**Background**

Large hospital laboratories need an automated clinical chemistry analyzer with a rack loader. It takes blood serum from open tubes, adds reagents, reads the colour change and reports the result. The laboratory runs the machine day and night, keeps it about ten years and pays for its own repairs. It is a premium product, but the cost of each test counts for more than the purchase price.

**Goals**

- 2,000 photometric tests an hour.
- Open tubes of 13 x 75 and 13 x 100 mm, in racks of ten; at least 250 tubes loaded at once. Urgent racks overtake waiting ones.
- At least 120 cooled places for controls and calibrators.
- Reagents for at least 30 assays on board, at 2 to 8 °C; reactions at 37 °C.
- The laboratory's technician exchanges worn parts and failed drives with hand tools, without aligning anything by eye.

**Constraints**

- 500 machines a year.
- Footprint at most 2,600 x 1,500 mm; 2,200 mm of headroom with everything open; at most 800 kg.
- It reaches the laboratory by a goods lift 1,500 mm wide and 2,000 mm deep.
- Loading and working surfaces 700 to 1,050 mm above the floor.
- Single-phase 230 V, at most 3 kW. Purified water, a drain and a network socket are at the wall.
- Operators lean on the loader's front edge with up to 300 N, and may push an open cover at its edge with 100 N.
- Opening the cover over moving parts stops them. IEC 61010-1 applies.
- The maker builds laboratory instruments. It has machining, sheet metal, welding, plastics and electronics shops, and suppliers for castings, mouldings, extrusions, springs, optics and standard drives.

# The design

## Two tests every 3.6 seconds

One dosing line would need a test every 1.8 s. A reagent arm makes two swings of up to 90° at 300°/s (0.6 s). It dips about 95 mm into a bottle and 56 mm into a cuvette at 500 mm/s (0.6 s), and moves 150 µl twice (12 mm of plunger at 50 mm/s, 0.5 s). That is 1.7 s before acceleration and rinsing, so one line fails. Two lines at 3.6 s leave 1.9 s for the rest.

| Choice | Taken | Rejected | Why it loses |
|---|---|---|---|
| Dosing | two lines, 3.6 s | one line, 1.8 s | 0.1 s left for acceleration and rinsing |
| Cuvettes | 412 of glass, washed on board | throwaway | 2,000 bought and binned every hour |
| Dosing motion | swinging arms | heads on a shared gantry | heads on one rail cannot pass each other |
| Lift screw | 25 mm lead | 4 mm lead | 500 mm/s would need 7,500 rpm |
| Swing motor | fixed to the frame | riding on the lift | adds 0.36 kg to about 0.95 kg lifted |
| Cabinet | two, joined on site | one | 2,320 mm does not fit the lift |

## Everything meets at the cuvette

The reaction wheel carries 206 cuvettes on each of two circles, of radius 205 and 230. Two reagent wheels stand at its left and a cooled sample carousel at its right front. Each reagent wheel has a long arm (270 mm), which draws from the inner bottles and fills the outer cuvettes, and a short one (200 mm), which does the reverse. One sample arm of 245 mm reaches the track, the carousel and both circles. Two six-rod stirrers and an eight-station washer stand round the wheel.

A stirring paddle 2.35 mm wide turns in a cuvette 4 mm wide, with 0.8 mm each side. The drying wiper has 0.2 mm. So the drives, hubs and washer stand on dowels in one 20 mm base plate.

## One drive, used seven times

Five arms and two stirrers share a drive. A belt turns a ball spline nut 5:1; a screw lifts the hollow shaft. The steep screw runs back without power, so a spring carries what it lifts. On a reagent arm it gives 7.9 N at the top and 12.4 N at the bottom, against about 9.3 N of weight. An unpowered arm therefore settles within its stroke. A half-turn vane tells the controller which way home lies.

| Axis | Needs | Has, rated |
|---|---|---|
| Arm swing | 0.3 kg over 0.27 m, to 300°/s in 0.05 s: 0.8 N m | 1.5 N m |
| Arm lift | 0.95 kg x 10 m/s² + 3 N of spring: 13 N | 45 N |
| Reaction wheel | 0.12 kg m², to 240°/s in 0.1 s: 5 N m | 8 N m |
| Reagent wheel, full | 0.2 kg m², to 270°/s in 0.2 s: 4.7 N m | 6 N m |
| Syringe | 12.6 mm² x 6 bar: 7.5 N, plus seal friction | 100 N |
| Washer | 16 needle springs x 1.6 N: 26 N | 100 N |
| Rack pusher | 29 racks x 0.2 kg, friction 0.3: 17 N | 30 N |
| Track belt | 10 racks x 0.2 kg, friction 0.4: 8 N | 25 N |

Masses and inertias are estimates. Each wheel runs on two 6005 bearings behind a 10:1 belt; each spline nut runs on two 6806.

## Racks that overtake

Three belts run along the front: one to the probes, one for urgent racks and one back. Gates shift racks between lanes. The loader's feed tray has about 670 mm for racks at a 23 mm pitch: 29 racks.

## Cold bottles, warm cuvettes, wet deck

Each cold tub has 10 mm of foam and two 70 W thermoelectric coolers. The cuvettes run in a heated aluminium channel, and the reagent is warmed in the arm. Collars round the shafts and a formed deck keep most spills above. Electrical supplies stand apart from the tanks, under a drip roof with rims on three sides and an open left edge over the wet bay. Spacers under its left and middle posts make it fall 6 mm toward that edge, and its two right-hand corners are welded shut: from a level roof with open corners, standing water could drip onto the mains inlet's cables. Sealant must also close the holes round its screws; it isn't in the model yet.

## Materials and processes at 500 a year

| Pieces | Material | Process | What it asks of the shape |
|---|---|---|---|
| Frames | mild steel S235 tube, 50 x 5 | sawn, welded, powder coated | square ends; holes after welding |
| Base plates | aluminium 6061-T6, 20 mm | routed, drilled and reamed in a jig | rounded window corners |
| Doors, panels, floors | steel DC01, 1.5 to 4 mm | laser cut, most of them bent | reliefs where flanges meet |
| Code discs, cuvette rings | stainless 304, 0.8 mm | laser cut | flat, no bends |
| Spindles, hub housings | stainless 303, aluminium 6061-T6 | turned | round; a spindle's two bearing seats in one chucking |
| Lift and slide carriages, photometer forks | aluminium 6061-T6 | milled | bores and slots open to an outer face |
| Deck, reagent and reaction lids, fascias | ABS | vacuum formed | draft, generous radii |
| Hood pane | acrylic | vacuum formed | draft of 2 to 4° |
| Racks, reagent trays, arm and stirrer covers | ABS | injection moulded | draft; thin, even walls |
| Wells, stirrer pans | PP | injection moulded | draft |
| Cold tubs | aluminium 5052-H32, 2 mm | spun | round, with a rounded corner |
| Track beds, heated channel | aluminium 6063-T6 | extruded; the channel is then bent | constant section |
| Syringe bodies, manifolds | acrylic | sawn from cast bar, drilled | straight bores |
| Probes, wash needles | stainless 304 | cut from capillary tube | straight tube; a tip ground or threaded where needed |

Racks (12,500 a year) and wells (4,500) repay moulds. A mould for a 1.6 m fascia would serve only 500 pieces a year, so large covers are formed. Motors, splines, rails, pumps, valves and supplies are bought.

## The hood and the people at it

An amber hood covers the arms and turns on two steel arms. Two 250 N gas springs push with a lever of 52 mm when it is shut and 39 mm when open. It should stay shut by itself and rise by itself from about 52°. Let go lower down, it drops on the hands beneath, so the springs are of a kind that also brakes the closing; how gently it lands is to be tested. A magnetic switch and a stop button sit in series with the coil of the contactor that feeds the drives. Three steel knees stand under the loader fascia's top.

## Cables and hoses

Arm cables and tubes pass through the 8 mm bore of each shaft and hang in a loop below. The loom runs under the drives and over the drip roof. Wells and tubs drain by fall into the waste tank.

## Building and repairing it

Frames come first, then floors with pumps and supplies, base plates, and drives built on the bench. Wheels, track, deck, arms, hood and panels follow. The two frames are bolted together from the start. The cabinets are parted for the goods lift, and on site they are dowelled and bolted together again before the three track belts are spliced.

With the deck above it off, a drive lifts out on its head plate and returns to its dowels. The left and right deck panels surround the posts that carry the hood, and the rear panel runs under the wall between them, so for all seven drives the hood and its posts come off first. Wash needles come out from above. So does a probe, but together with its level board, because its union is swaged on above the board.

## Check against the brief

- **2,000 tests an hour:** to be tested. If the two lines want different assays, a reagent wheel stops twice: two half turns (1.7 s) and two draws (1.2 s) leave at most 0.7 s.
- **Tubes:** met. A 100 mm tube passes under the gate's screws with 2.3 mm to spare, so caps must be off.
- **250 tubes loaded:** met. The feed tray has room for 290, and the 25 racks supplied hold 250; 18 would hold only 180. **Urgent racks:** met on the track, where they have a lane; in the feed tray they must be put in front.
- **120 cooled places:** met for number, 140.
- **30 assays:** met, 35, each with a bottle on both rings.
- **2 to 8 °C and 37 °C:** to be tested.
- **Exchange with hand tools:** missed for the track belts, to be tested for the rest. Dowels replace alignment, but cuvettes and the arms' and stirrers' drives come out only with deck panels off, and these drives only with the hood and its posts off too, which have no dowels. The posts' screws leave 0.3 mm of play each way and the shut hood clears the arms by about 3 mm, so the posts need no setting by eye. A new track belt is welded in place, which takes a splicing tool: either the belts get a joint that closes by hand, or the buyer must allow that tool.
- **500 a year:** the processes suit it; capacity is to be tested.
- **Footprint:** met, 2,320 x 1,325 mm of 2,600 x 1,500. **Headroom:** met, 1,950 mm of 2,200.
- **Mass:** met on an estimate of 700 kg, against 800.
- **Goods lift:** met; the analyzer is about 1,610 x 1,325 mm, the lift 2,000 x 1,500.
- **Surface heights:** met for samples and reagents, with racks at 801 mm and the deck at 930 mm, between 700 and 1,050; missed for the detergent canisters, which stand at 146 mm behind a door. The base plate's underside is at 740 mm, so they can't stand at 700 mm below it: will the buyer accept 5-litre canisters near the floor?
- **3 kW:** met. Supplies at full rating take 2,150 W / 0.88, plus 120 W for the vacuum pump: 2.6 kW, or about 2.7 kW with the transformer's loss.
- **300 N on the front edge:** to be tested. A knee's flange is twisted to about 120 MPa in shear; its bending round the screws and the ABS between knees are unproven, and must be worked out before release.
- **100 N on the open hood:** not shown. If both sides share it, the hinge arms stand it at 77 MPa. The 6 mm stop dowels then reach about 700 MPa in bending, which unhardened ones don't stand; these are hardened, and yield only above 1,200 MPa. But of a push near a corner, one arm and its dowel may take nearly all. Their stress, and the dowel's pressure on its hole in the mild steel, have to be worked out before release; if they are too high, the dowels must be thicker or sit further from the hinge pin.
- **Stop on opening:** provided at the hood; missed at the doors, the reagent hatches, the sample lids and the track and loader covers, which have no switch. Each must get one in the coil's circuit, or screws where it is seldom opened, but the loader covers' must stop only the track and the loader, or every load of racks would spoil the tests under way. How many tests an hour are lost to stops for loading has to be worked out. **IEC 61010-1:** to be tested.
- **Water, drain and network:** met, ports at the rear.
- **Day and night for ten years:** to be tested. That is up to 88 million cycles of 3.6 s; how often lift nuts, belts and seals must be exchanged has to be worked out.
- **Premium cost, cost per test:** not costed; I need both sums before release.

Two points of timing also stay open. Paired arms sweep the same ground, so the controller must make one give way; how much of the spare 1.9 s its waiting takes has to be worked out. A cuvette returns after 206 cycles, 12.4 minutes; how much of that is reaction time depends on the wheel's stop plan, which is still to be proved.

The model that follows doesn't have the switches and screws that the doors, hatches, lids and covers still need. I hold its release until they and the roof's sealant are in, the sums that are due before release are done, the track belts' joint or tool is settled, and the buyer has accepted the canisters near the floor.

design.py (build123d, millimetres) builds the pieces and their assembly, and ends with product, the parts list, where each made piece names the folder of its shop programs. Its other words: bodies: what moves as one, the first standing still; joins: how the copies of a body hold; joints: a tree, each at 0 in the pose drawn; stops: copies that meet at the end of a range; loops: pins that close a linkage; couples: gears, screws, belts and cables; springs: their two ends; cables: drawn only; order: each copy with the way it comes from, and how far; show: about six seconds of the product at work; yearly: how many are made in a year; spec: the ratings, loads, sizes and flows of such a product; drives: what moves each axis; tools: tool points with their payload. Part 1 of 6:

FILE: design.py
"""Clinical chemistry analyzer for 2,000 tests an hour, with its rack track and rack loader."""

import math
from collections import defaultdict
from functools import cache

from build123d import *


# ---------------------------------------------------------------- sizes
# x = 0: seam between analyzer and loader; y = 0: front edge of the deck.
LEFT, RIGHT, REAR, LOADER_REAR, LOADER_FOOT = -1598, 715, 1088, 913, 528
DECK, DECK_T, DECK_WALL, GAP = 930, 12, 4, 0.5  # height, depth of the rim, wall after forming
BASE, BASE_T, BASE_FRONT = 760, 20, -120  # top of the base plates
UNDER = BASE - BASE_T
SKIN, PANEL_TOP = 1.5, DECK - DECK_T - GAP  # steel of doors and panels
TUBE, TUBE_WALL, FRAME_LOW, FRAME_FRONT = 50, 5, 90, -90
FLOOR_T, FOOT_T = 3, 12
FLOOR = FRAME_LOW + TUBE + FLOOR_T
DOOR_LOW, DOOR_TOP, DOOR_FRONT, DOOR_DEEP, DOOR_GAP, DOOR_PIVOT = 95, 684, -112, 17, 2, 10  # depth and pivot
FASCIA_LOW, FASCIA_BACK, FASCIA_LEFT, FASCIA_RIGHT, FASCIA_STEP, FASCIA_R = 688, -125, -175, -215, (-285, -190), 88
SHELL, DRAFT = 3, 3  # wall and draft of formed covers
COVER_T, COVER_SEAMS, COVER_REAR, TRACK_SEAMS, BUTTON_PLATE, SKIRT_LOW = 5, (240, 465), 705, (-790, 0, 410), 120, 865

REACTION = (-728, 530)
CUVETTE_RINGS, CUVETTES, WHEEL_TOP = (205, 230), 206, 912
STATION = 360 / CUVETTES
REAGENT_WHEELS = ((-1330, 260), (-1330, 760))
BOTTLE_RINGS, BOTTLES = (130, 195), 35
CAROUSEL = (-255, 238)
TUBE_RINGS = ((195, 45), (170, 45), (110, 25), (85, 25))  # radius, places
REAGENT_LID, REACTION_LID, SAMPLE_LIDS = (232, 37), (172, 32), (215, 107)  # radius, height; outer and inner radius

ARM_LONG, ARM_SHORT, ARM_SAMPLE = 270, 200, 245
ARM_WIDE, ARM_HIGH, BEAM_T, REAGENT_Z, SAMPLE_Z = 30, 56, 6, 1064, 1044
PROBE_TIP, SAMPLE_TIP, NEEDLE_TIP, PROBE_PAIR, PAIR_TURN = 945, 918, 940, 7, 31
# name: pivot, reach, heading as parked, its range, heading of the drive below
ARMS = {
    "R1 long": ((-1036, 218), ARM_LONG, 112, (-45, 45), -50),
    "R1 short": ((-979, 271), ARM_SHORT, 112, (-45, 45), -50),
    "R2 long": ((-1049, 798), ARM_LONG, 250, (-37, 45), 50),  # it stops short of the shut hood's gas spring
    "R2 short": ((-990, 752), ARM_SHORT, 250, (-45, 45), 230),
    "sample": ((-541, 160), ARM_SAMPLE, 174, (-150, 70), 205),
}
# The two arms of a pair sweep the same ground; each has its whole range once the other has swung ahead to this end of its own.
# The sample probes are parked in their well, and rise out of it first.
GIVES_WAY = {"R1 long": {"R1 short swing": -45}, "R1 short": {"R1 long swing": 45}, "R2 long": {"R2 short swing": 45}, "R2 short": {"R2 long swing": -37},
             "sample": {"sample lift": PROBE_TIP - SAMPLE_TIP}}
# name: bearing from the reaction wheel, heading of the first lobe, heading of the drive below
STIRRERS = {"sample stirrer": (6 * STATION, 250, 10), "reagent stirrer": (62 * STATION, 255, 0)}
STIRRER_OFF, STIRRER_Z, ROD_TIP, LOBE_TIP, LOBE_WIDE, LOBE_WALL = 353, 1020, 940, 165, 60, 2.5
LOBE_SKIRT, LOBE_HIGH, LOBE_STEP, LOBE_CAP = 16, 25 + LOBE_WALL, 7, (104, 161, 38)  # the cap over each pair of motors: from, to, height
PAN_R, PAN_RING, PAN_RIM, PAN_DEEP, PAN_WALL = 162, 68, 5, 7, 2.5
ROD_RADII = [STIRRER_OFF - r for r in CUVETTE_RINGS]
WASH_BEARING, WASH_OFF, WASH_Z = 35 * STATION, 360, 918
GUARD_ENDS, GUARD_HALF, GUARD_TOP, GUARD_ARCH = (-60, 177), 85, 1148, (-36, 124, 1098)  # the arch in each side: from, to, crown

# Swing and lift drive, heights from the base plate's top
HEAD_T, HEAD_ENDS, HEAD_WIDE, HEAD_BOLTS = 6, (-67, 168), 66, [(x, y) for x in (-59, 160) for y in (-24, 24)]
HEAD_WINDOW, HEAD_DOWELS = (-52, 152, -39, 39), [(-59, 0), (160, 0)]
LIFT_X, POST_X, SWING_X = 55, 87, 120
SPLINE_D, SPLINE_NUT_D, SPLINE_BORE, CARRIAGE_TOP, CARRIAGE_T = 18, 30, 8, -50, 16
SWING_PULLEYS, LEAD = (63.5, 12.7), 25  # 2 mm pitch, 100 and 20 teeth; lead of the lift screw
DISC_Z, BARRIER_X = -24, -45.5
# A screw of this lead runs back, so a spring carries what a lift raises: wire, coils, free and fitted length, and the guide post's length
ARM_BALANCE, STIRRER_BALANCE, BALANCE_D = (0.9, 67, 455, 217, 320), (1, 66, 403, 150, 230), 15
NEMA11, NEMA17, NEMA23 = 23, 31, 47.1  # bolt squares of NEMA 11, 17 and 23

# Wheel hub and cold tub, heights from the base plate's top
HUB_D, HUB_HIGH, SPINDLE_TOP, PIN_R = 70, 60, 72, 18
WHEEL_PULLEYS, WHEEL_MOTOR_X, CODE_Z, CODE_R = (190, 19), 160, -44, 108  # 3 mm pitch, 200 and 20 teeth
TUB_R, TUB_T, TUB_FLOOR, TUB_HIGH, FOAM, COOLER_R = 222, 2, 30, 126, 10, 160

# Slide of syringes and wash head
SLIDE_SCREW_X, SLIDE_OUT_X, SLIDE_LOW, SLIDE_STROKE, SLIDE_HIGH, SLIDE_LEAD = 28, 46, 27, 55, 215, 4
SYRINGES, FLUID_PANEL_Y, SYRINGE_Z = [-1505 + 78 * k for k in range(6)], 40, 250

# Track and loader
LANES, TRACK_TOP, ROLLER_D, TRACK_LEFT, TRACK_RIGHT, IDLER_X = (-25, -60, -95), 801, 24, -1400, 660, 690  # tubes of 100 pass under gates and portals
ROLLER_X, BAYS, PUSH_ENDS, PUSH_Z = (-1560, -1500, -1440), (122, 583), (8, 750), 26
GATES, GATE_REACH, GATE_LEAD, GUIDES_LEFT = {"end gate": -1290, "loader gate": BAYS[0]}, (-98, -18), 10, -1180  # the gates move racks from lane to lane
RACK_LONG, RACK_WIDE, RACK_HIGH, RACK_PITCH = 202, 22, 64, 20
RACK_ROW = {"Orange rack": [88], "Blue rack": [111, 157], "Red rack": [134], "Violet rack": [180], "Grey rack": [203, 258, *range(300, 531, 23)]}

HOOD_HINGE, HOOD_OPEN = (688, 1188), 76
# The amber panes are one formed shell with draft
HOOD_LEFT, HOOD_RIGHT, HOOD_RIM, HOOD_TOP, HOOD_FRONT, HOOD_CORNER, HOOD_EDGE, HOOD_DRAFT = -1325, -170, 972, 1203, 86, 100, 25, 2
BAY_X, BAY_Y, BAY_R, BAY_HALF, BAY_TOP, BAY_REAR = -548, 360, 469, 367, 1240, 500  # shut, the bay clears the sample arm over the second lane
BAY_DRAFT, BAY_SLANT, BAY_SHOULDER = 4, 43, 140  # lean and half angle of the round front, and the radius that leads it into the sides
BAND_FRONT, BAND_REAR, BAND_LAP = 523, 717, 15
STRUT_HOOD, STRUT_TOWER = (569, 995), (708, 1134)
TOWER_FRONT, TOWER_REAR, TOWER_TOP, TOWER_KNEE, TOWER_PILLAR = 760, 1050, 1205, (890, 1120), 45
VISOR, VISOR_LIP = 724, 20  # the tower's roof reaches forward to the shut hood

UP, DOWN, EAST, WEST, BACK, FRONT = (0, 0, 1), (0, 0, -1), (1, 0, 0), (-1, 0, 0), (0, 1, 0), (0, -1, 0)
CLEAR = {2: 2.4, 2.5: 2.9, 3: 3.4, 4: 4.5, 5: 5.5, 6: 6.6, 8: 9}
PITCH = {2: 0.4, 2.5: 0.45, 3: 0.5, 4: 0.7, 5: 0.8, 6: 1, 8: 1.25, 10: 1.5, 12: 1.75}
SLIP = 0.05  # a dowel is pressed into one piece, and has this much play in the other
CLINCH = {3: (4.2, 6.3, 1.5), 5: (6.4, 8.7, 2)}  # self-clinching nuts: hole, body and its height
CUT = Mode.SUBTRACT


def polar(r, angle, centre=(0, 0)):
    return (centre[0] + r * math.cos(math.radians(angle)), centre[1] + r * math.sin(math.radians(angle)))


def ring(r, count, start=0, centre=(0, 0)):
    return [polar(r, start + 360 * k / count, centre) for k in range(count)]


def grid(xs, ys):
    return [(x, y) for x in xs for y in ys]


def square(side, x=0, y=0):
    return grid((x - side / 2, x + side / 2), (y - side / 2, y + side / 2))


def lean(high, draft=DRAFT):
    return high * math.tan(math.radians(draft))


def heading(a, b):
    return math.degrees(math.atan2(b[1] - a[1], b[0] - a[0])) % 360


def turned(points, centre, angle):
    """Points of a unit that stands at centre, turned by angle."""
    return [polar(y, angle + 90, polar(x, angle, centre)) for x, y in points]


def crossing(pivot, reach, centre, radius, side):
    """Heading at which a probe stands over a circle about centre."""
    d = math.dist(pivot, centre)
    return heading(pivot, centre) + side * math.degrees(math.acos((d * d + reach * reach - radius * radius) / (2 * d * reach)))


# ---------------------------------------------------------------- features
# Each works on the part being built. Points are (x, y) along "z", (x, z) along "y" and (y, z) along "x".
def across(axis, a0, a1):
    return {"z": Plane.XY.offset(a0), "x": Plane.YZ.offset(a0), "y": Plane.XZ.offset(-a1)}[axis]


def block(x0, x1, y0, y1, z0, z1, r=0, mode=Mode.ADD):
    with BuildSketch(Plane.XY.offset(z0)) as plan:
        with Locations(((x0 + x1) / 2, (y0 + y1) / 2)):
            RectangleRounded(x1 - x0, y1 - y0, r) if r else Rectangle(x1 - x0, y1 - y0)
    extrude(plan.sketch, z1 - z0, mode=mode)


def rounds(d, a0, a1, at=((0, 0),), axis="z", mode=Mode.ADD):
    with BuildSketch(across(axis, a0, a1)) as plan:
        with Locations(*at):
            Circle(d / 2)
    extrude(plan.sketch, a1 - a0, mode=mode)


def holes(d, a0, a1, at=((0, 0),), axis="z"):
    rounds(d, a0, a1, at, axis, CUT)


def slots(length, width, a0, a1, at, axis="z", angle=0, mode=CUT):
    with BuildSketch(across(axis, a0, a1)) as plan:
        with Locations(*at):
            SlotOverall(length, width, rotation=angle)
    extrude(plan.sketch, a1 - a0, mode=mode)


def outline(points):
    """A face through (u, v) or (u, v, corner radius)."""
    corners = [Vector(*p[:2]) for p in points]
    edges, ends = [], []
    for k, p in enumerate(points):
        here = corners[k]
        a, b = (corners[k - 1] - here).normalized(), (corners[(k + 1) % len(points)] - here).normalized()
        if len(p) > 2 and p[2]:
            half = math.radians(a.get_angle(b)) / 2
            ends.append((here + a * (p[2] / math.tan(half)), here + b * (p[2] / math.tan(half))))
            edges.append(Edge.make_three_point_arc(ends[-1][0], here + (a + b).normalized() * (p[2] / math.sin(half) - p[2]), ends[-1][1]))
        else:
            ends.append((here, here))
    edges += [Edge.make_line(ends[k - 1][1], ends[k][0]) for k in range(len(ends)) if (ends[k - 1][1] - ends[k][0]).length > 1e-6]
    face = Face(Wire(edges))
    return face if face.normal_at().Z > 0 else -face


def shrunk(points, by):
    """A counter-clockwise outline of (u, v, corner radius), moved inward."""
    corners = [Vector(*p[:2]) for p in points]
    lefts = [Vector(a.Y - b.Y, b.X - a.X).normalized() for a, b in zip(corners, corners[1:] + corners[:1])]
    moved = [(corner + (a + b) * (by / (1 + a.dot(b))), by * math.copysign(1, a.cross(b).Z)) for corner, a, b in zip(corners, lefts[-1:] + lefts, lefts)]
    return [(q.X, q.Y, p[2] - less) for p, (q, less) in zip(points, moved)]


def prism(points, a0, a1, axis="z", mode=Mode.ADD):
    plane = across(axis, a0, a1)
    extrude(plane * outline(points), a1 - a0, dir=plane.z_dir, mode=mode)


def window(u0, u1, v0, v1, a0, a1, axis="z", r=0):
    prism([(u0, v0, r), (u1, v0, r), (u1, v1, r), (u0, v1, r)], a0, a1, axis, CUT)


def spun(profile, mode=Mode.ADD, at=(0, 0)):
    """A body of revolution about z from (radius, z)."""
    revolve(Pos(*at) * (Plane.XZ * outline(profile)), Axis((*at, 0), UP), mode=mode)


def strip(line, t, r):
    """Outline of a bent strip: the metal lies left of the line."""
    points, near, far = [Vector(*p) for p in line], [], []
    lefts = [Vector(a.Y - b.Y, b.X - a.X).normalized() for a, b in zip(points, points[1:])]
    for k, p in enumerate(points):
        a, b = lefts[max(k - 1, 0)], lefts[min(k, len(lefts) - 1)]
        q, turn = p + (a + b) * (t / (1 + a.dot(b))), a.cross(b).Z
        radii = (0, 0) if abs(turn) < 1e-9 else (r + t, r) if turn > 0 else (r, r + t)
        near.append((p.X, p.Y, radii[0]))
        far.append((q.X, q.Y, radii[1]))
    return near + far[::-1]


def folded(line, t, a0, a1, axis, r=None, mode=Mode.ADD):
    prism(strip(line, t, r or t), a0, a1, axis, mode)


def taps(d, a0, a1, at=((0, 0),), axis="z", male=False, pitch=None):
    """Threads of a bought unit, from the mouth a0 to a1."""
    point = lambda p, a: {"z": [p[0], p[1], a], "y": [p[0], a, p[1]], "x": [a, p[0], p[1]]}[axis]
    return [{"male": male, "d": d, "pitch": pitch or PITCH[d], "from": point(p, a0), "to": point(p, a1)} for p in at]


# ---------------------------------------------------------------- standard parts
# Bought pulleys and belts are drawn at their pitch diameters, and balls and windings are left out
@cache
def make_screw(d, length, button=False):
    """ISO 4762 cap screw or ISO 7380 button head screw."""
    head = ({3: 5.7, 4: 7.6, 5: 9.5, 6: 10.5} if button else {2: 3.8, 2.5: 4.5, 3: 5.5, 4: 7, 5: 8.5, 6: 10, 8: 13})[d] / 2
    high, tip = 0.55 * d if button else d, 0.12 * d
    crown = [(head, 0.15 * high), (0.88 * head, 0.5 * high), (0.5 * head, high)] if button else [(head, 0.9 * high), (head - 0.1 * d, high)]
    with BuildPart() as part:
        spun([(0, -length), (d / 2 - tip, -length), (d / 2, tip - length), (d / 2, 0), (head, 0), *crown, (0, high)])
        prism(ring((0.36 if button else 0.47) * d, 6), 0.45 * high, high, mode=CUT)
    return part.part


@cache
def make_set_screw(d, length):
    with BuildPart() as part:
        spun([(0, -length), (0.38 * d, -length), (d / 2, 0.12 * d - length), (d / 2, 0), (0, 0)])
        prism(ring(0.29 * d, 6), -0.5 * d, 0, mode=CUT)
    return part.part


@cache
def make_nut(d, flats, high):
    with BuildPart() as part:
        prism(ring(flats / math.sqrt(3), 6), 0, high)
        holes(d, 0, high)
    return part.part


@cache
def make_clinch_nut(d):
    hole, body, high = CLINCH[d]
    with BuildPart() as part:
        spun([(d / 2, -0.9), (hole / 2, -0.9), (hole / 2, 0), (body / 2, 0), (body / 2, high), (d / 2, high)])
    return part.part


@cache
def make_ring(outside, inside, high):
    """Washer, bearing ring, plain bush or retaining ring."""
    with BuildPart() as part:
        rounds(outside, 0, high)
        holes(inside, 0, high)
    return part.part


@cache
def make_dowel(d, length):
    with BuildPart() as part:
        spun([(0, 0), (0.4 * d, 0), (d / 2, 0.1 * d), (d / 2, length - 0.1 * d), (0.4 * d, length), (0, length)])
    return part.part


def make_grooved_pin():
    """Its grooves swell the lower half, which is driven in."""
    with BuildPart() as part:
        spun([(0, 0), (2.5, 0), (3, 0.6), (3, 15.4), (2.5, 16), (0, 16)])
        holes(0.8, 0, 8, ring(3, 3))
    return part.part


@cache
def make_standoff(d, flats, length):
    """Hexagon spacer with a stud below and a tapped hole above."""
    with BuildPart() as part:
        prism(ring(flats / math.sqrt(3), 6), 0, length)
        rounds(d, -STUD[d], 0)
        holes(d, length - 2.5 * d, length)
    return part.part


STUD = {3: 4, 4: 6, 5: 8, 6: 10}
# bore, outside of the inner ring, inside of the outer ring, outside, width
BEARINGS = {"6806": (30, 34.5, 34.7, 42, 7), "6802": (15, 17.9, 18.1, 24, 5), "6005": (25, 32, 32.2, 47, 12), "688": (8, 10.6, 10.8, 16, 5)}


def make_inner_ring(size):
    bore, outside, _, _, wide = BEARINGS[size]
    return make_ring(outside, bore, wide)


@cache
def make_outer_ring(size):
    """With its balls and seals, which lie back from the faces."""
    _, _, inside, outside, wide = BEARINGS[size]
    land = outside / 2 - 0.4 * (outside - inside) / 2 - 0.5
    with BuildPart() as part:
        spun([(inside / 2, 0.3), (land, 0.3), (land, 0), (outside / 2, 0), (outside / 2, wide), (land, wide), (land, wide - 0.3), (inside / 2, wide - 0.3)])
    return part.part


@cache
def make_stepper(side, bolts, pilot, length, screw, shaft):
    """Stator of a hybrid stepper; its face is z = 0 and its shaft points up."""
    half, nip = side / 2, side / 10
    plan = lambda c: [(sx * (half - c * (k % 2 == turn)), sy * (half - c * (k % 2 != turn))) for (sx, sy), turn in (((1, 1), 1), ((-1, 1), 0), ((-1, -1), 1), ((1, -1), 0)) for k in (0, 1)]
    with BuildPart() as part:
        prism(plan(nip), -9, 0)
        prism(plan(1.5 * nip), 9 - length, -9)
        prism(plan(nip), -length, 9 - length)
        rounds(pilot, 0, 2)
        block(-8, 8, half, half + 6, -length, 8 - length)  # keyed socket
        window(-6.5, 6.5, 1.5 - length, 6.5 - length, half + 2, half + 6, "y")
        holes(shaft + 0.1, -20, 2)
        holes(screw, -8, 0, square(bolts))
    return part.part


@cache
def make_motor_shaft(d, length, flat=True):
    with BuildPart() as part:
        spun([(0, -19.9), (d / 2, -19.9), (d / 2, length - 0.5), (d / 2 - 0.5, length), (0, length)])
        if flat:
            block(-d, d, d / 2 - 0.5, d, 3, length, mode=CUT)
    return part.part


@cache
def make_pinion(d, bore, wide, hub):
    """Flanged timing pulley; its hub, with a set screw, is below z = 0."""
    with BuildPart() as part:
        spun([(bore / 2, -hub), (d / 2 + 2, -hub), (d / 2 + 2, 0), (d / 2, 0), (d / 2, wide), (d / 2 + 2, wide), (d / 2 + 2, wide + 1), (bore / 2, wide + 1)])
        holes(3, 0, d, [(0, 0.5 - hub / 2)], "y")
    return part.part


@cache
def make_belt(first, second, apart, wide, t=1.2):
    """Closed belt round a wheel at the origin and one at x = apart."""
    lean = math.degrees(math.acos((first - second) / 2 / apart))
    with BuildPart() as part:
        for grow, mode in ((t, Mode.ADD), (0, CUT)):
            a, b = first / 2 + grow, second / 2 + grow
            with BuildSketch():
                with BuildLine():
                    ThreePointArc(polar(a, lean), (-a, 0), polar(a, -lean))
                    Line(polar(a, -lean), polar(b, -lean, (apart, 0)))
                    ThreePointArc(polar(b, -lean, (apart, 0)), (apart + b, 0), polar(b, lean, (apart, 0)))
                    Line(polar(b, lean, (apart, 0)), polar(a, lean))
                make_face()
            extrude(amount=wide, mode=mode)
    return part.part


def make_light_barrier():
    """Slot sensor; it stands on z = 0 and its slot runs along y."""
    with BuildPart() as part:
        block(-6.5, 6.5, -3, 3, 0, 14)
        block(-2.5, 2.5, -3, 3, 6.5, 14, mode=CUT)
        holes(3, 0, 5.5)
    return part.part


@cache
def make_lead_nut(d=8):
    """Preloaded flange nut for a lead screw; the flange lies on z = 0."""
    r = d / 2
    with BuildPart() as part:
        spun([(r + 0.03, -15), (r + 1, -15), (r + 1, 0), (r + 7, 0), (r + 7, 3.5), (r + 0.03, 3.5)])
        holes(CLEAR[3], 0, 3.5, ring(r + 4, 2, 90))
    return part.part


# ---------------------------------------------------------------- frames
FRAME_HALF = -LEFT / 2
LEG_XS, LOADER_XS = (LEFT + TUBE / 2, LEFT / 2, -TUBE / 2), (TUBE / 2, LOADER_FOOT - TUBE / 2)
FRONT_Y, REAR_Y, LOADER_Y = FRAME_FRONT + TUBE / 2, REAR - TUBE / 2, LOADER_REAR - TUBE / 2
LONG_RAIL, SHORT_RAIL = FRAME_HALF - 1.5 * TUBE, LOADER_FOOT - 2 * TUBE
CROSS_RAIL, LOADER_CROSS = REAR_Y - FRONT_Y - TUBE, LOADER_Y - FRONT_Y - TUBE
BAY_MIDDLES = [(a + b) / 2 for a, b in zip(LEG_XS, LEG_XS[1:])]
SIDE_SCREWS, REAR_SCREWS, TIE_BOLTS, REAR_TIE, CATCH_Z = (200, 630), (180, 650), (280, 550), 780, 430


def rail_holes(length):
    """Along a rail, from its middle: two for a door's pivot at each end, and two for a fascia's hangers."""
    return [side * (length / 2 - back) for side in (-1, 1) for back in (25, 55, 110)]


def frame_tube(a0, a1, axis):
    for side, r, mode in ((TUBE / 2, 2 * TUBE_WALL, Mode.ADD), (TUBE / 2 - TUBE_WALL, TUBE_WALL, CUT)):
        prism([(-side, -side, r), (side, -side, r), (side, side, r), (-side, side, r)], a0, a1, axis, mode)


def make_leg():
    with BuildPart() as part:
        frame_tube(FRAME_LOW, UNDER, "z")
        holes(5, -TUBE, TUBE, grid([0], SIDE_SCREWS), "x")
        holes(13.5, -TUBE, TUBE, grid([0], TIE_BOLTS), "x")  # for the sleeves that tie the two frames
        holes(5, -TUBE, TUBE, grid((-12, 12), (*REAR_SCREWS, CATCH_Z)), "y")
    return part.part


@cache
def make_rail(length):
    with BuildPart() as part:
        frame_tube(-length / 2, length / 2, "x")
        holes(5, -TUBE, TUBE, grid(rail_holes(length), [0]))
    return part.part


@cache
def make_cross_rail(length):
    with BuildPart() as part:
        frame_tube(-length / 2, length / 2, "x")
        holes(5, -TUBE, TUBE)
        holes(13.5, -TUBE, TUBE, [(REAR_TIE - FRONT_Y - (length + TUBE) / 2, 0)], "y")  # for the rear tie's sleeve
    return part.part


def make_foot_plate():
    with BuildPart() as part:
        block(-24, 24, -24, 135, -FOOT_T, 0, r=8)
        holes(12, -FOOT_T, 0, [(0, 0), (0, 110)])
    return part.part


def make_foot():
    with BuildPart() as part:
        spun([(0, 0), (24, 0), (24, 8), (12, 18), (6, 18), (6, FRAME_LOW + 15), (0, FRAME_LOW + 15)])
        prism(ring(10, 6), 18, 26)
    return part.part


def make_caster():
    """Off the floor while the feet carry the machine."""
    with BuildPart() as part:
        rounds(12, FRAME_LOW - FOOT_T, FRAME_LOW)
        rounds(44, 70, FRAME_LOW - FOOT_T)
        prism([(-20, 70), (12, 27, 5), (32, 27, 5), (20, 70)], -17, 17, "x")
        block(-14, 14, -30, 50, 0, 67, mode=CUT)
        rounds(60, -14, 14, [(22, 34)], "x")
    return part.part


# Bought units on the floors: centre and the pitch of their two screws
FLUID_UNITS = {"Water pump": [(-1420, 700)], "Waste pump": [(-1420, 860), (-1420, 980)], "Detergent pump": [(-925, 510), (-925, 590)], "Vacuum pump": [(-1000, 900)], "Degasser": [(-1200, 700)], "Preheater": [(-1000, 700)], "Vacuum vessel": [(-1220, 920)],
               "Inlet valve": [(-1250, 800)], "Water tank": [(-1405, 430)], "Waste tank": [(-1145, 430)], "Drip tray": [(-925, 200)]}
POWER_UNITS = {"Supply 24 V": [(-270, 240), (-610, 425)], "Supply 12 V": [(-640, 730)], "Fuse block": [(-270, 425), (-610, 250)], "Contactor": [(-250, 800)], "Line filter": [(-280, 960)],
               "Transformer": [(-560, 940)]}
EAR_PITCH = {"Water pump": 130, "Waste pump": 130, "Vacuum pump": 180, "Degasser": 130, "Preheater": 130, "Vacuum vessel": 150, "Supply 24 V": 240, "Supply 12 V": 180, "Contactor": 70, "Line filter": 110,
             "Inlet valve": 80, "Transformer": 220, "Spectrograph": 110, "Lamp house": 90, "Barcode reader": 60,
             "Fuse block": 160, "Detergent pump": 100, "Water tank": 236, "Waste tank": 236, "Drip tray": 166}
# Three manifolds of eight valves: vacuum for the wash stations, and water for seven of them and the nine wells
VALVE_MANIFOLDS, VALVE_PITCH, VALVE_HALF, VALVE_WIDE, GALLERY_Z = [(-1250, y) for y in (138, 184, 230)], 26, 112, 36, 10
VALVE_PORTS, VALVE_BOLTS = grid([VALVE_PITCH * (k - 3.5) for k in range(8)], [0]), [(-3 * VALVE_PITCH, -12), (3 * VALVE_PITCH, 12)]
BOARD_PANEL_Y = 600
UPRIGHTS = ((-1274, 264, FLUID_PANEL_Y, 4), (BAY_MIDDLES[1], 325, BOARD_PANEL_Y, 3))  # the upright panel of each bay: middle, half width, face, thickness
EARTH_STUDS, PLATE_EARTH = ([(-1300, 1000), (-1440, -15)], [(-130, 920), (-130, -15)]), (-110, 960)  # rear and front in each floor, and under the base plate
# A roof hangs over the power bay: what drips from above runs off its left edge into the wet floor
ROOF_LEFT, ROOF_RIGHT, ROOF_FRONT, ROOF_REAR, ROOF_Z, ROOF_T, ROOF_RIM = -840, -122, 160, 1030, 500, 2, 15
ROOF_POSTS = [(-820, 240), (-820, 990), (-145, 175), (-145, 900), (-485, 600)]


def panel_feet(bay):
    middle, half, y, _ = UPRIGHTS[bay]
    return grid((middle - half + 45, middle, middle + half - 45), [y + 45])


def floor_nuts(bay):
    manifold_bolts = [p for centre in VALVE_MANIFOLDS for p in turned(VALVE_BOLTS, centre, 0)]
    return [p for name, centres in (FLUID_UNITS, POWER_UNITS)[bay].items() for c in centres for p in ears(name, c)] + panel_feet(bay) + EARTH_STUDS[bay] + manifold_bolts * (bay == 0)


def ears(name, centre):
    return [(centre[0] + side * EAR_PITCH[name] / 2, centre[1]) for side in (-1, 1)]


def floor_screws(middle, length, rear):
    return grid((middle - length / 2 + 55, middle + length / 2 - 55), (FRONT_Y, rear))


def floor_tray(middle, length, rear):
    x0, x1, low = middle - length / 2 + 2, middle + length / 2 - 2, FLOOR - FLOOR_T
    folded([(x0, low + 28), (x0, low), (x1, low), (x1, low + 28)], FLOOR_T, FRAME_FRONT, rear + TUBE / 2, "y")
    holes(CLEAR[5], low, FLOOR, floor_screws(middle, length, rear))


@cache
def make_floor(bay):
    with BuildPart() as part:
        floor_tray(BAY_MIDDLES[bay], LONG_RAIL, REAR_Y)
        holes(CLINCH[5][0], 0, FLOOR, floor_nuts(bay))
        if bay:  # air for the power bay
            slots(100, 8, 0, FLOOR, [(BAY_MIDDLES[1] - 300 + 18 * k, 50) for k in range(30)], angle=90)
    return part.part


def roof_body(inset):
    """The roof as a filled trough, or with an inset the room in it, which is open at the left."""
    low, top, r = ROOF_Z - ROOF_T + inset, ROOF_Z + ROOF_RIM + inset, 2 * ROOF_T - inset
    with BuildPart() as body:
        prism([(ROOF_FRONT + inset, top), (ROOF_FRONT + inset, low, r), (ROOF_REAR - inset, low, r), (ROOF_REAR - inset, top)], ROOF_LEFT - 10, ROOF_RIGHT + 10, "x")
        prism([(ROOF_LEFT - inset, top), (ROOF_LEFT - inset, low), (ROOF_RIGHT - inset, low, r), (ROOF_RIGHT - inset, top)], ROOF_FRONT - 10, ROOF_REAR + 10, "y", Mode.INTERSECT)
    return body.part


def make_drip_roof():
    """Bent from one sheet; its two right-hand corners are welded shut."""
    with BuildPart() as part:
        add(roof_body(0))
        add(roof_body(ROOF_T), mode=CUT)
        holes(CLEAR[5], ROOF_Z - ROOF_T, ROOF_Z, ROOF_POSTS)
    return part.part


def make_loader_floor():
    with BuildPart() as part:
        floor_tray(LOADER_FOOT / 2, SHORT_RAIL, LOADER_Y)
    return part.part


STIRRER_PIVOTS = {name: polar(STIRRER_OFF, s[0], REACTION) for name, s in STIRRERS.items()}
HEADS = [(a[0], a[4]) for a in ARMS.values()] + [(STIRRER_PIVOTS[name], s[2]) for name, s in STIRRERS.items()]
# name: centre, heading of its motor
WHEELS = {"reaction wheel": (REACTION, 180), "R1 wheel": (REAGENT_WHEELS[0], 90), "R2 wheel": (REAGENT_WHEELS[1], 270), "sample carousel": (CAROUSEL, 270)}
HUB_BOLTS, SADDLE_BOLTS, CODE_SHIFT = ring(29, 4, 45), grid((WHEEL_MOTOR_X - 20, WHEEL_MOTOR_X + 20), (-61, 61)), 37 - CODE_R
COOLERS, COOLER_BOLTS, COOLER_OFF = ring(COOLER_R, 2, 90), [(-50, 0), (50, 0)], 3  # nylon spacers keep a hot sink off the base plate
CHANNEL_R, CHANNEL_ARC, FORK_BEARINGS = sum(CUVETTE_RINGS) / 2, (340, 320), (310, 330)
CHANNEL_POSTS = [polar(CHANNEL_R, a) for a in (355, 85, 140, 230, 285)]
FORK_POSTS = [p for a in FORK_BEARINGS for p in turned(grid([CHANNEL_R], (-12, 12)), (0, 0), a)]
OPTICS = {"Spectrograph": [(-720, 430), (-640, 700)], "Lamp house": [(-690, 248)], "Barcode reader": [(-470, 42)]}
WASH_AT = polar(WASH_OFF, WASH_BEARING, REACTION)
WASH_FOOT, WASH_WAYS, WASH_DOWELS = grid([-32], (-18, 18)), grid([24], (-54, 54)), grid([-20], (-25, 25))
# All that must meet a cuvette stands on dowels, and two more in the plates' edges line the loader's lanes up with the analyzer's
HUB_DOWELS, SEAM_DOWELS, DOWEL_DEEP = ring(29, 2), grid((150, 760), [UNDER + BASE_T / 2]), 10
PLATE_DOWELS = ([p for pivot, turn in HEADS for p in turned(HEAD_DOWELS, pivot, turn)] + [p for centre, turn in WHEELS.values() for p in turned(HUB_DOWELS, centre, turn)]
                + turned(WASH_DOWELS, WASH_AT, WASH_BEARING + 180))
TOWER_POSTS, TOWER_FOOT_Y, TOWER_FOOT_T = (HOOD_LEFT + 36, HOOD_RIGHT - 36), 1024, 10
TOWER_BOLTS = [(x + side * 20, TOWER_FOOT_Y) for x in TOWER_POSTS for side in (-1, 1)]
# The deck lies on posts, and two capped screws hold each of its panels
DECK_SCREWS = [(-1020, 620), (-1565, 975), (-830, 20), (-930, 350), (-215, 490), (-30, 1030), (-660, 985), (-520, 1030)]
DECK_POSTS = [(-1565, 25), (-1173, 22), (-1020, 400), (-1110, 975), (-1565, 510), (-1110, 1050), (-1020, 25), (-580, 25), (-590, 285), (-505, 80), (-30, 20), (-30, 440),
              (-935, 695), (-665, 785), (-340, 790), (-275, 790), (-30, 760), (-275, 930), (-335, 975)]
BASE_SCREWS = [(middle + x, y) for middle in BAY_MIDDLES for x in rail_holes(LONG_RAIL)[2::3] for y in (FRONT_Y, REAR_Y)]
LOADER_SCREWS = grid([LOADER_FOOT / 2 + x for x in rail_holes(SHORT_RAIL)[2::3]], (FRONT_Y, LOADER_Y))
BED_SCREWS, END_BED_SCREWS, LOADER_BED_SCREWS = grid((-1140, -780, -430, -80), (-105, -14)), grid((-1350, -1220), (-105, -23)), grid((70, 620), (-105, -23))
ANGLE_BOLTS, ANGLE_BACK, GATE_BOLTS = grid((-20, 20), [16]), 14.5, grid((-20, 20), [UNDER + BASE_T / 2])
WALLS, WALL_SCREWS = ((1, 1), (230, 1), (475, -1), (705, -1)), (-390, 0, 390)  # web, way of the flanges
WALL_MIDDLE, WALL_FOOT, WALL_FLANGE = 456, 19, 16
PUSH_RAIL_X, PUSH_RAIL, PUSH_RAIL_HOLES = -12, (25, 735), (40, 180, 320, 460, 600, 720)
TRAY_POSTS = grid((-50, 56), (26, 340, 660))
WAYS = {"optics": (-770, 330), "hub": (-735, 660), "reader": (-560, 55), "lanes": (-1480, 25), "button": (-76, 52), "tower": (-270, 990), "lamp": (-735, 180)}
WALL_WAY, TUB_DRAIN, STOP_WAY = (370, BASE + 30), (200, 0), (-560, -31.5)
LOADER_WAYS = [(150, WALL_MIDDLE + WALL_WAY[0]), (400, WALL_MIDDLE + WALL_WAY[0]), (352, 60)]


def probe_at(name, angle):
    return polar(ARMS[name][1], angle, ARMS[name][0])


PROBE_WELL, STIRRER_WELL, WELL_SIDE = (14, 120, 20), (16, 45, 22), 10.2  # radius, depth, and depth of the middle pipe's brim; the second spigot's place
PROBE_WELLS = [probe_at(name, arm[2]) for name, arm in ARMS.items()]
STIRRER_WELLS = [polar(sum(ROD_RADII) / 2, s[0] + 180 + turn, STIRRER_PIVOTS[name]) for name, s in STIRRERS.items() for turn in (-120, 120)]
STIRRER_DRAINS = STIRRER_WELLS[:2] + [polar(64, 168, STIRRER_WELLS[2]), STIRRER_WELLS[3]]  # the third well stands over a motor


def make_base_plate():
    x0, x1, y0, y1 = HEAD_WINDOW
    with BuildPart() as part:
        block(LEFT, 0, BASE_FRONT, REAR, UNDER, BASE)
        for pivot, turn in HEADS:
            prism([(*p, 10) for p in turned([(x0, y0), (x1, y0), (x1, y1), (x0, y1)], pivot, turn)], UNDER, BASE, mode=CUT)
        tapped, clear = defaultdict(list), defaultdict(list)
        for centre, turn in WHEELS.values():
            clear[41].append(centre)
            clear[CLEAR[5]] += turned(HUB_BOLTS, centre, turn)
            tapped[5] += turned(SADDLE_BOLTS, centre, turn)
            clear[CLEAR[3]] += turned([(x + CODE_SHIFT, y) for x, y in BRACKET_BOLTS], centre, turn)
            for cooler in turned(COOLERS, centre, turn) if centre != REACTION else ():
                clear[62].append(cooler)
                tapped[5] += turned(COOLER_BOLTS, cooler, turn)
            clear[16] += turned([TUB_DRAIN] * (centre != REACTION), centre, turn)
        tapped[5] += [p for pivot, turn in HEADS for p in turned(HEAD_BOLTS, pivot, turn)] + DECK_POSTS + DECK_SCREWS + turned(WASH_FOOT, WASH_AT, WASH_BEARING + 180)
        tapped[5] += [p for name, centres in OPTICS.items() for c in centres for p in ears(name, c)] + [PLATE_EARTH] + ROOF_POSTS
        tapped[4] += turned(CHANNEL_POSTS + FORK_POSTS, REACTION, 0) + [(x + u, y - ANGLE_BACK + v) for x, y in zip(ROLLER_X, LANES) for u, v in ANGLE_BOLTS]
        clear[CLEAR[6]] += TOWER_BOLTS
        clear[CLEAR[5]] += BASE_SCREWS
        clear[CLEAR[4]] += BED_SCREWS + END_BED_SCREWS
        clear[30] += [*WAYS.values(), *turned(WASH_WAYS, WASH_AT, WASH_BEARING + 180)]
        clear[24] += [(x + WELL_SIDE / 2, y) for x, y in PROBE_WELLS + STIRRER_DRAINS]
        for d, points in (*tapped.items(), *clear.items()):
            holes(d, UNDER, BASE, points)
        holes(16, UNDER, BASE, [STOP_WAY])
        holes(6, BASE - DOWEL_DEEP, BASE, PLATE_DOWELS)
        holes(6, -DOWEL_DEEP, 0, SEAM_DOWELS, "x")
        holes(5, BASE_FRONT, BASE_FRONT + 12, turned(GATE_BOLTS, (GATES["end gate"], 0), 0), "y")
    return part.part


BUTTON_STAND, STAND_T, STAND_HOLE = (COVER_SEAMS[0] + 45, COVER_SEAMS[1] - 45), 2, 22.5
STAND_BOLTS = grid((BUTTON_STAND[0] - 17, BUTTON_STAND[1] + 17), (BUTTON_PLATE / 2 - 15, BUTTON_PLATE / 2 + 15))
EDGE_SCREWS, KNEE_XS, KNEE_BOLTS = (10, 420, 880), (50, 385, 620), grid((-36, -22), [BASE - 8])


def make_loader_plate():
    with BuildPart() as part:
        block(0, RIGHT - SKIN, BASE_FRONT, LOADER_REAR, UNDER, BASE)
        holes(CLEAR[5], UNDER, BASE, LOADER_SCREWS + STAND_BOLTS)
        holes(CLEAR[4], UNDER, BASE, LOADER_BED_SCREWS + [(bay + x, y) for bay in BAYS for x, y in TRAY_POSTS])
        holes(30, UNDER, BASE, LOADER_WAYS)
        holes(5, UNDER, BASE, [(x + way * WALL_FOOT, WALL_MIDDLE + y) for x, way in WALLS for y in WALL_SCREWS])
        holes(4, UNDER, BASE, [(IDLER_X + u / 2, y - ANGLE_BACK + v) for y in LANES for u, v in ANGLE_BOLTS])
        holes(3, UNDER, BASE, grid([bay + PUSH_RAIL_X for bay in BAYS], PUSH_RAIL_HOLES))
        holes(4, RIGHT - SKIN - 12, RIGHT, grid(EDGE_SCREWS, [UNDER + BASE_T / 2]), "x")
        holes(5, BASE_FRONT, BASE_FRONT + 12, turned(GATE_BOLTS, (GATES["loader gate"], 0), 0), "y")
        holes(5, BASE_FRONT, BASE_FRONT + 15, [(x + u, z) for x in KNEE_XS for u, z in KNEE_BOLTS], "y")
        holes(6 + SLIP, 0, 8, SEAM_DOWELS, "x")
    return part.part


# ---------------------------------------------------------------- panels and doors
LEFT_EARTH, RIGHT_EARTH, REAR_EARTHS = (700, 250), (985, 250), ((-1100, 220), (-200, 220))  # each panel's earth stud


def louvres(u, z, columns, rows, level, axis="y"):
    slots(70, 6, level, level + SKIN, [(u + 85 * i, z + 16 * k) for i in range(columns) for k in range(rows)], axis)


def make_left_panel():
    with BuildPart() as part:
        folded([(LEFT + 14, PANEL_TOP), (LEFT - SKIN, PANEL_TOP), (LEFT - SKIN, DOOR_LOW)], SKIN, FASCIA_BACK + 1, REAR + SKIN, "y")
        block(LEFT - 5, LEFT, FASCIA_BACK, FRAME_FRONT - 3, 0, FASCIA_LOW, mode=CUT)
        holes(CLEAR[5], LEFT - SKIN, LEFT, grid((FRONT_Y, REAR_Y), SIDE_SCREWS) + [LEFT_EARTH], "x")
        louvres(120, 480, 7, 12, LEFT - SKIN, "x")  # room air comes in here, under the reagent coolers
    return part.part


def make_right_panel():
    with BuildPart() as part:
        folded([(SKIN, DOOR_LOW), (SKIN, PANEL_TOP), (-14, PANEL_TOP)], SKIN, LOADER_REAR + 5, REAR + SKIN, "y")
        holes(CLEAR[5], 0, SKIN, grid([REAR_Y], SIDE_SCREWS) + [RIGHT_EARTH], "x")
    return part.part


MAINS, WATER_PORTS = [(-130, 220), (-130, 320), (-130, 420)], [(-1480 + 50 * k, 220) for k in range(4)]
FANS = (grid((-1420, -1240, -1060), [610]), grid((-620, -420), [610]))  # of each bay; they draw the coolers' warm air out from under the base plate


def rear_screws(bay):
    return grid((LEG_XS[bay] + 12, LEG_XS[bay + 1] - 12), REAR_SCREWS)


@cache
def make_rear_panel(bay):
    x0, x1 = LEFT + bay * FRAME_HALF + GAP, LEFT + (bay + 1) * FRAME_HALF - GAP
    with BuildPart() as part:
        folded([(REAR + SKIN, DOOR_LOW), (REAR + SKIN, PANEL_TOP), (REAR - 12, PANEL_TOP)], SKIN, x0, x1, "x")
        block(x0, x0 + 16, REAR - 12, REAR + SKIN, PANEL_TOP - 6, DECK, mode=CUT)
        block(x1 - 16, x1, REAR - 12, REAR + SKIN, PANEL_TOP - 6, DECK, mode=CUT)
        holes(CLEAR[5], REAR, REAR + SKIN, rear_screws(bay) + [REAR_EARTHS[bay]], "y")
        for x, z in FANS[bay]:
            for k in range(-4, 5):
                slots(2 * math.sqrt(57**2 - (12 * k) ** 2), 7, REAR, REAR + SKIN, [(x, z + 12 * k)], "y")
            holes(CLEAR[4], REAR, REAR + SKIN, square(105, x, z), "y")
        if bay:
            for x, z in MAINS:
                window(x - 20, x + 20, z - 15, z + 15, REAR, REAR + SKIN, "y")
        else:
            holes(16, REAR, REAR + SKIN, WATER_PORTS, "y")
    return part.part


def make_loader_rear_panel():
    with BuildPart() as part:
        prism([(2, DOOR_LOW), (LOADER_FOOT, DOOR_LOW), (LOADER_FOOT, FASCIA_LOW), (RIGHT, FASCIA_LOW), (RIGHT, DECK - COVER_T), (2, DECK - COVER_T)], LOADER_REAR, LOADER_REAR + SKIN, "y")
        holes(CLEAR[5], LOADER_REAR, LOADER_REAR + SKIN, grid((LOADER_XS[0] + 12, LOADER_XS[1] - 12), REAR_SCREWS), "y")
        louvres(140, 300, 4, 6, LOADER_REAR)
    return part.part


def make_loader_low_panel():
    with BuildPart() as part:
        block(LOADER_FOOT, LOADER_FOOT + SKIN, FRAME_FRONT - 3, LOADER_REAR - GAP, DOOR_LOW, UNDER - 5)
        holes(CLEAR[5], LOADER_FOOT, LOADER_FOOT + SKIN, grid((FRONT_Y, LOADER_Y), SIDE_SCREWS), "x")
    return part.part


def make_loader_side():
    with BuildPart() as part:
        folded([(LOADER_FOOT + 3, FASCIA_LOW), (RIGHT, FASCIA_LOW), (RIGHT, DECK - COVER_T)], SKIN, FASCIA_BACK + 1, LOADER_REAR - GAP, "y")
        window(1, COVER_REAR, SKIRT_LOW - 1, DECK, RIGHT - SKIN, RIGHT, "x")
        holes(CLEAR[4], RIGHT - SKIN, RIGHT, grid(EDGE_SCREWS, [UNDER + BASE_T / 2]), "x")
    return part.part


ANALYZER_DOOR, LOADER_DOOR, DOOR_OPEN = FRAME_HALF - 2 * DOOR_GAP, LOADER_FOOT - 2 * DOOR_GAP, 117
PIVOT_DEEP, DOOR_EARTH, DOOR_STAY, PIVOT_PLATES = 9, 150, 310, (6, 4)  # the lower plate carries the door


@cache
def make_door(wide):
    """A tray about its middle, so that it hangs either way round; its face is y = 0."""
    x, z, relief = wide / 2, (DOOR_TOP - DOOR_LOW) / 2, 2 * SKIN + 1
    with BuildPart() as part:
        folded([(DOOR_DEEP, z), (0, z), (0, -z), (DOOR_DEEP, -z)], SKIN, -x, x, "x")
        holes(6.3, -z, z, [(DOOR_PIVOT - x, PIVOT_DEEP)])
        holes(CLEAR[5], -z, z, grid([DOOR_STAY - x] + [DOOR_EARTH - x] * (wide == ANALYZER_DOOR), [PIVOT_DEEP]))
        block(x - relief, x, 0, DOOR_DEEP, -z, z, mode=CUT)
        folded([(x - relief - 1, 0), (x, 0), (x, DOOR_DEEP)], SKIN, relief - z, z - relief, "z")
    return part.part


PIVOT_Y = DOOR_FRONT + PIVOT_DEEP


@cache
def make_door_pivot(t):
    # From the cabinet's edge at x = 0
    with BuildPart() as part:
        prism([(1, -111, 4), (70, -111, 8), (118, -78, 8), (118, -53, 4), (60, -53, 4), (60, -93, 4), (1, -93, 4)], -t / 2, t / 2)
        holes(CLEAR[5], -t, t, grid((TUBE + 25, TUBE + 55), [FRONT_Y]))
        holes(6, -t, t, [(DOOR_GAP + DOOR_PIVOT, PIVOT_Y)])
    return part.part


def make_door_catch():
    # Magnet in a plastic case
    with BuildPart() as part:
        block(-7, 7, -22, 8, 0, FRAME_FRONT - DOOR_FRONT - SKIN, r=2)
        holes(CLEAR[5], 0, 30)
        holes(9.5, 4, 30)
    return part.part


# ---------------------------------------------------------------- fascias
def fascia_body(plan, inset, low, back):
    # It is drawn over a tool from the front, so top and ends lean by a draft
    fall = lambda y: DECK - inset - lean(FASCIA_BACK - y, 2)
    with BuildPart() as body:
        prism(plan, low, DECK + 5)
        prism([(-300, fall(-300)), (back + 1, fall(back + 1)), (back + 1, DECK + 9), (-300, DECK + 9)], LEFT - 50, RIGHT + 50, "x", CUT)
        top = body.faces().sort_by(Axis.Z)[-1]
        fillet([e for e in top.edges() if e.center().Y < back - 1 and not (e.geom_type == GeomType.LINE and abs(e.tangent_at().Y) > 0.999)], 7 - inset)
    return body.part


def analyzer_fascia_body(inset, low=FASCIA_LOW, back=FASCIA_BACK, right=-GAP):
    left, (a, b), slip = LEFT - SKIN + inset, FASCIA_STEP, inset * 0.2
    plan = [(left - lean(back - FASCIA_BACK, 4), back), (left + lean(FASCIA_BACK - FASCIA_LEFT - inset, 4), FASCIA_LEFT + inset, 40 - inset), (a + slip, FASCIA_LEFT + inset, 90 + inset),
            (b + slip, FASCIA_RIGHT + inset, 90 - inset), (right, FASCIA_RIGHT + inset), (right, back)]
    return fascia_body(plan, inset, low, back)


def loader_fascia_body(inset, low=FASCIA_LOW, back=FASCIA_BACK, left=GAP):
    right = RIGHT - inset
    plan = [(left, back), (left, FASCIA_RIGHT + inset), (right - lean(FASCIA_BACK - FASCIA_RIGHT - inset, 4), FASCIA_RIGHT + inset, FASCIA_R - inset), (right + lean(back - FASCIA_BACK, 4), back)]
    return fascia_body(plan, inset, low, back)


def make_analyzer_fascia():
    with BuildPart() as part:
        add(analyzer_fascia_body(0))
        add(analyzer_fascia_body(SHELL), mode=CUT)
    return part.part


def make_loader_fascia():
    with BuildPart() as part:
        add(loader_fascia_body(0))
        add(loader_fascia_body(SHELL), mode=CUT)
    return part.part


HANGER_T = 4


@cache
def make_fascia_hanger(front):
    # Bonded inside a fascia and screwed under the top rail
    with BuildPart() as part:
        folded([(front + SHELL, 900), (front + SHELL, UNDER - TUBE - HANGER_T), (FRONT_Y + 15, UNDER - TUBE - HANGER_T)], HANGER_T, -10, 40, "x", 6)
        holes(CLEAR[5], 0, UNDER, [(0, FRONT_Y)])
    return part.part


def make_fascia_knee():
    # Stands under the loader fascia's top, where the operator leans, and is screwed to the plate's edge
    rear, front = BASE_FRONT - 12, FASCIA_RIGHT + 10
    top = lambda y: DECK - SHELL - lean(FASCIA_BACK - y, 2)
    with BuildPart() as part:
        folded([(0, rear - 8), (0, BASE_FRONT), (-45, BASE_FRONT)], HANGER_T, UNDER, UNDER + 40, "z", 6)
        prism([(rear, UNDER), (rear, top(rear), 3), (front, top(front), 3), (front, 880, 20), (rear - 22, UNDER, 8)], -HANGER_T, 0, "x")
        holes(CLEAR[5], BASE_FRONT - HANGER_T, BASE_FRONT, KNEE_BOLTS, "y")
    return part.part


# ---------------------------------------------------------------- deck and lids
SAMPLE_PIVOT, GROOVE_WIDE, GROOVE_DEEP, LID_SEAT, SAMPLE_SEAT = ARMS["sample"][0], 26, 5, 2, 8  # depths
LID_RIM = DECK - LID_SEAT + 0.08  # a formed rim is trimmed a little long
KEY_D, KEY_LONG, REAGENT_KEY, SAMPLE_KEYS = 8, 10, (218, 0), [polar(r, 270, CAROUSEL) for r in (205, 100)]  # a key under each lid sets its holes under the probes
DECK_BUTTON, LOADER_BUTTONS = (-76, 52), [(sum(COVER_SEAMS) / 2 + side * 27, BUTTON_PLATE / 2) for side in (-1, 1)]
# arm: which way round it meets the reaction wheel, its cuvette ring, its reagent wheel and its bottle ring
DOSING = {"R1 long": (1, 1, 0, 0), "R1 short": (1, 0, 0, 1), "R2 long": (-1, 1, 1, 0), "R2 short": (-1, 0, 1, 1)}


def over_cuvette(name, k=None):
    side, which = DOSING[name][:2] if name in DOSING else (1, k)
    return crossing(*ARMS[name][:2], REACTION, CUVETTE_RINGS[which], side)


def over_bottle(name):
    side, _, wheel, which = DOSING[name]
    return crossing(*ARMS[name][:2], REAGENT_WHEELS[wheel], BOTTLE_RINGS[which], -side)


def over_tube(k):
    return crossing(SAMPLE_PIVOT, ARM_SAMPLE, CAROUSEL, TUBE_RINGS[k][0], 1)


def over_lane(k):
    return 180 + math.degrees(math.asin((SAMPLE_PIVOT[1] - LANES[k]) / ARM_SAMPLE))

NEEDLES = [polar(r, (2 * k - 7) * STATION) for k in range(8) for r in CUVETTE_RINGS]


def probe_groove():
    """The drip groove under the sample probes' path."""
    with BuildSketch(Plane.XY.offset(DECK - GROOVE_DEEP)) as groove:
        SlotArc(Edge.make_three_point_arc(*(polar(ARM_SAMPLE, a, SAMPLE_PIVOT) for a in (over_tube(3) - 3, 120, 214))), GROOVE_WIDE)
    extrude(groove.sketch, GROOVE_DEEP, mode=CUT)


GUARD_R, GUARD_TAB, GUARD_PEGS = 20, 7, grid((-48, 144), (SHELL / 2 - GUARD_HALF, GUARD_HALF - SHELL / 2))


def make_wash_guard():
    """A smoked shield round the wash needles, with an arch in each side; four tabs stand in holes of the deck."""
    (back, front), (start, end, crown) = GUARD_ENDS, GUARD_ARCH
    with BuildPart() as part:
        folded([(back, -GUARD_HALF), (front, -GUARD_HALF), (front, GUARD_HALF), (back, GUARD_HALF)], SHELL, DECK, GUARD_TOP, "z", GUARD_R)
        slots(2 * (crown - DECK) + end - start, end - start, -GUARD_HALF, GUARD_HALF, [((start + end) / 2, DECK - (end - start) / 2)], "y", 90)
        for x, y in GUARD_PEGS:
            block(x - GUARD_TAB / 2, x + GUARD_TAB / 2, y - SHELL / 2, y + SHELL / 2, DECK - 2 * DECK_WALL, DECK)
    return part.part


DECK_EDGES, DECK_EDGE_R, SEAM_X, SEAM = (LEFT - SKIN - GAP, -GAP, GAP, REAR + SKIN + GAP), 7, -985, 0.3  # left, right, front, rear; half a seam's gap
REAR_SEAM_X, SEAT_LEAN = -305, 70
# Round each lid: centre, radius and depth of its seat, the lean of the seat's wall, and the opening's radius
LID_SEATS = ([(centre, REAGENT_LID[0] + 1, LID_SEAT, SEAT_LEAN, REAGENT_LID[0] - 12.5) for centre in REAGENT_WHEELS]
             + [(REACTION, REACTION_LID[0] + 1.5, LID_SEAT, SEAT_LEAN, REACTION_LID[0] - 22), (CAROUSEL, SAMPLE_LIDS[0] + 1, SAMPLE_SEAT, 8, SAMPLE_LIDS[0] - 8)])
DECK_ROUNDING = 0.8  # an edge's radius is less inside by this share of the wall
GROOVE_ENDS, CAP_D, PAD_D, PAD_HIGH = (over_tube(3) - 3, 214), 11, 24, DECK_T - DECK_WALL


def deck_outlines():
    """Two straight seams run back from the front edge and one behind the right stirrer; the others only cross to the next opening."""
    left, right, front, rear = (edge + way for edge, way in zip(DECK_EDGES, (-5, 5, -5, 5)))
    pan, middle = STIRRER_PIVOTS["sample stirrer"], (SEAM_X, REACTION[1])
    plans = [[(left, front), (SEAM_X, front), (SEAM_X, rear), (left, rear)],
             [(SEAM_X, front), (SAMPLE_PIVOT[0], front), SAMPLE_PIVOT, CAROUSEL, pan, REACTION, middle],
             [(SAMPLE_PIVOT[0], front), (right, front), (right, rear), (REAR_SEAM_X, rear), (REAR_SEAM_X, pan[1]), pan, CAROUSEL, SAMPLE_PIVOT],
             [middle, REACTION, pan, (REAR_SEAM_X, pan[1]), (REAR_SEAM_X, rear), (SEAM_X, rear)]]
    return [[p[:2] for p in shrunk([(*p, 0) for p in plan], SEAM)] for plan in plans]


def deck_plan(k):
    """A panel's trim line and its openings."""
    with BuildSketch() as plan:
        add(outline(deck_outlines()[k]))
        openings = [(r, [centre]) for centre, *_, r in LID_SEATS] + [(PAN_HOLE, STIRRER_PIVOTS.values()), (PROBE_WELL[0] + 2.25, PROBE_WELLS), (12, [arm[0] for arm in ARMS.values()])]
        openings += [(2.2, [turned([PAN_KEY], STIRRER_PIVOTS[name], s[0] + 180)[0] for name, s in STIRRERS.items()]),
                     (KEY_D / 2 + 0.5, [p for centre, turn in zip(REAGENT_WHEELS, BITE_BEARINGS) for p in turned([REAGENT_KEY], centre, turn)] + SAMPLE_KEYS[:1])]
        for r, centres in openings:
            with Locations(*centres):
                Circle(r, mode=CUT)
        add(outline([(*p, 6) for p in turned([(-36, -36), (58, -36), (58, 36), (-36, 36)], WASH_AT, WASH_BEARING + 180)]), mode=CUT)
        with Locations(*grid(TOWER_POSTS, [TOWER_FOOT_Y])):
            RectangleRounded(68, 48, 5, mode=CUT)
    return plan.sketch.faces().sort_by(SortBy.AREA)[-1]


def dished(r, deep, slope, inset):
    """Half the section of a recess in the deck, from its middle outward; with an inset, that of its underside."""
    foot, top = r + inset * math.tan(math.radians(45 - slope / 2)), DECK - inset
    brim = foot + lean(deep, slope)
    return [(foot, top - deep, 0.5 + inset), (brim, top, (4.5 if slope < 20 else 6) - DECK_ROUNDING * inset), (brim + 5, top), (brim + 5, DECK + 5)]


def seat_fall(inset):
    """The reaction lid's seat falls toward the probes' groove, so that drips run off"""
    floor, r, fall, wide = DECK - inset - LID_SEAT, REACTION_LID[0] + 1, 2, 26
    with BuildPart() as part:
        spun([(0, floor - fall), (r - lean(fall, 60), floor - fall), (r, floor), (0, floor)], at=REACTION)
        spun([(ARM_SAMPLE, floor - fall), (ARM_SAMPLE + wide, floor), (ARM_SAMPLE, floor)], Mode.INTERSECT, SAMPLE_PIVOT)
    return part.part


@cache
def deck_body(inset, low=DECK - DECK_T):
    """The whole deck with its rim, the lids' seats, the wells' dimples and the probes' groove."""
    left, right, front, rear = DECK_EDGES
    edge = lambda k: shrunk([(x, y, DECK_EDGE_R + 3) for x, y in ((left, front), (right, front), (right, rear), (left, rear))], inset + lean((low, DECK - inset)[k] - DECK + DECK_T))
    recesses = [seat[:4] for seat in LID_SEATS] + [(at, PROBE_WELL[0] + 5.5, GROOVE_DEEP + 2, 35) for at in PROBE_WELLS]
    groove, fall = (GROOVE_WIDE / 2 - 3, GROOVE_DEEP, 35), seat_fall(inset)
    with BuildPart() as body:
        add(drafted(edge, low, DECK - inset, DECK_EDGE_R - DECK_ROUNDING * inset))
        for at, r, deep, slope in recesses + [(polar(ARM_SAMPLE, GROOVE_ENDS[1], SAMPLE_PIVOT), *groove)]:
            spun([(0, DECK - inset - deep), *dished(r, deep, slope, inset), (0, DECK + 5)], CUT, at)
        add(fall, mode=CUT)
        side = dished(*groove, inset)
        section = outline([(ARM_SAMPLE + u, *rest) for u, *rest in side] + [(ARM_SAMPLE - u, *rest) for u, *rest in side[::-1]])
        revolve(Pos(*SAMPLE_PIVOT) * Rot(0, 0, GROOVE_ENDS[0]) * (Plane.XZ * section), Axis((*SAMPLE_PIVOT, 0), UP), GROOVE_ENDS[1] - GROOVE_ENDS[0], mode=CUT)
        if not inset:  # where the groove runs into the sample lid's seat
            mouth = Vector(*polar(ARM_SAMPLE, crossing(SAMPLE_PIVOT, ARM_SAMPLE, CAROUSEL, SAMPLE_LIDS[0], 1), SAMPLE_PIVOT), DECK)
            fillet([edge for edge in body.edges(Select.NEW) if (edge.center() - mouth).length < GROOVE_WIDE and edge.length < GROOVE_WIDE], 3)
    return body.part
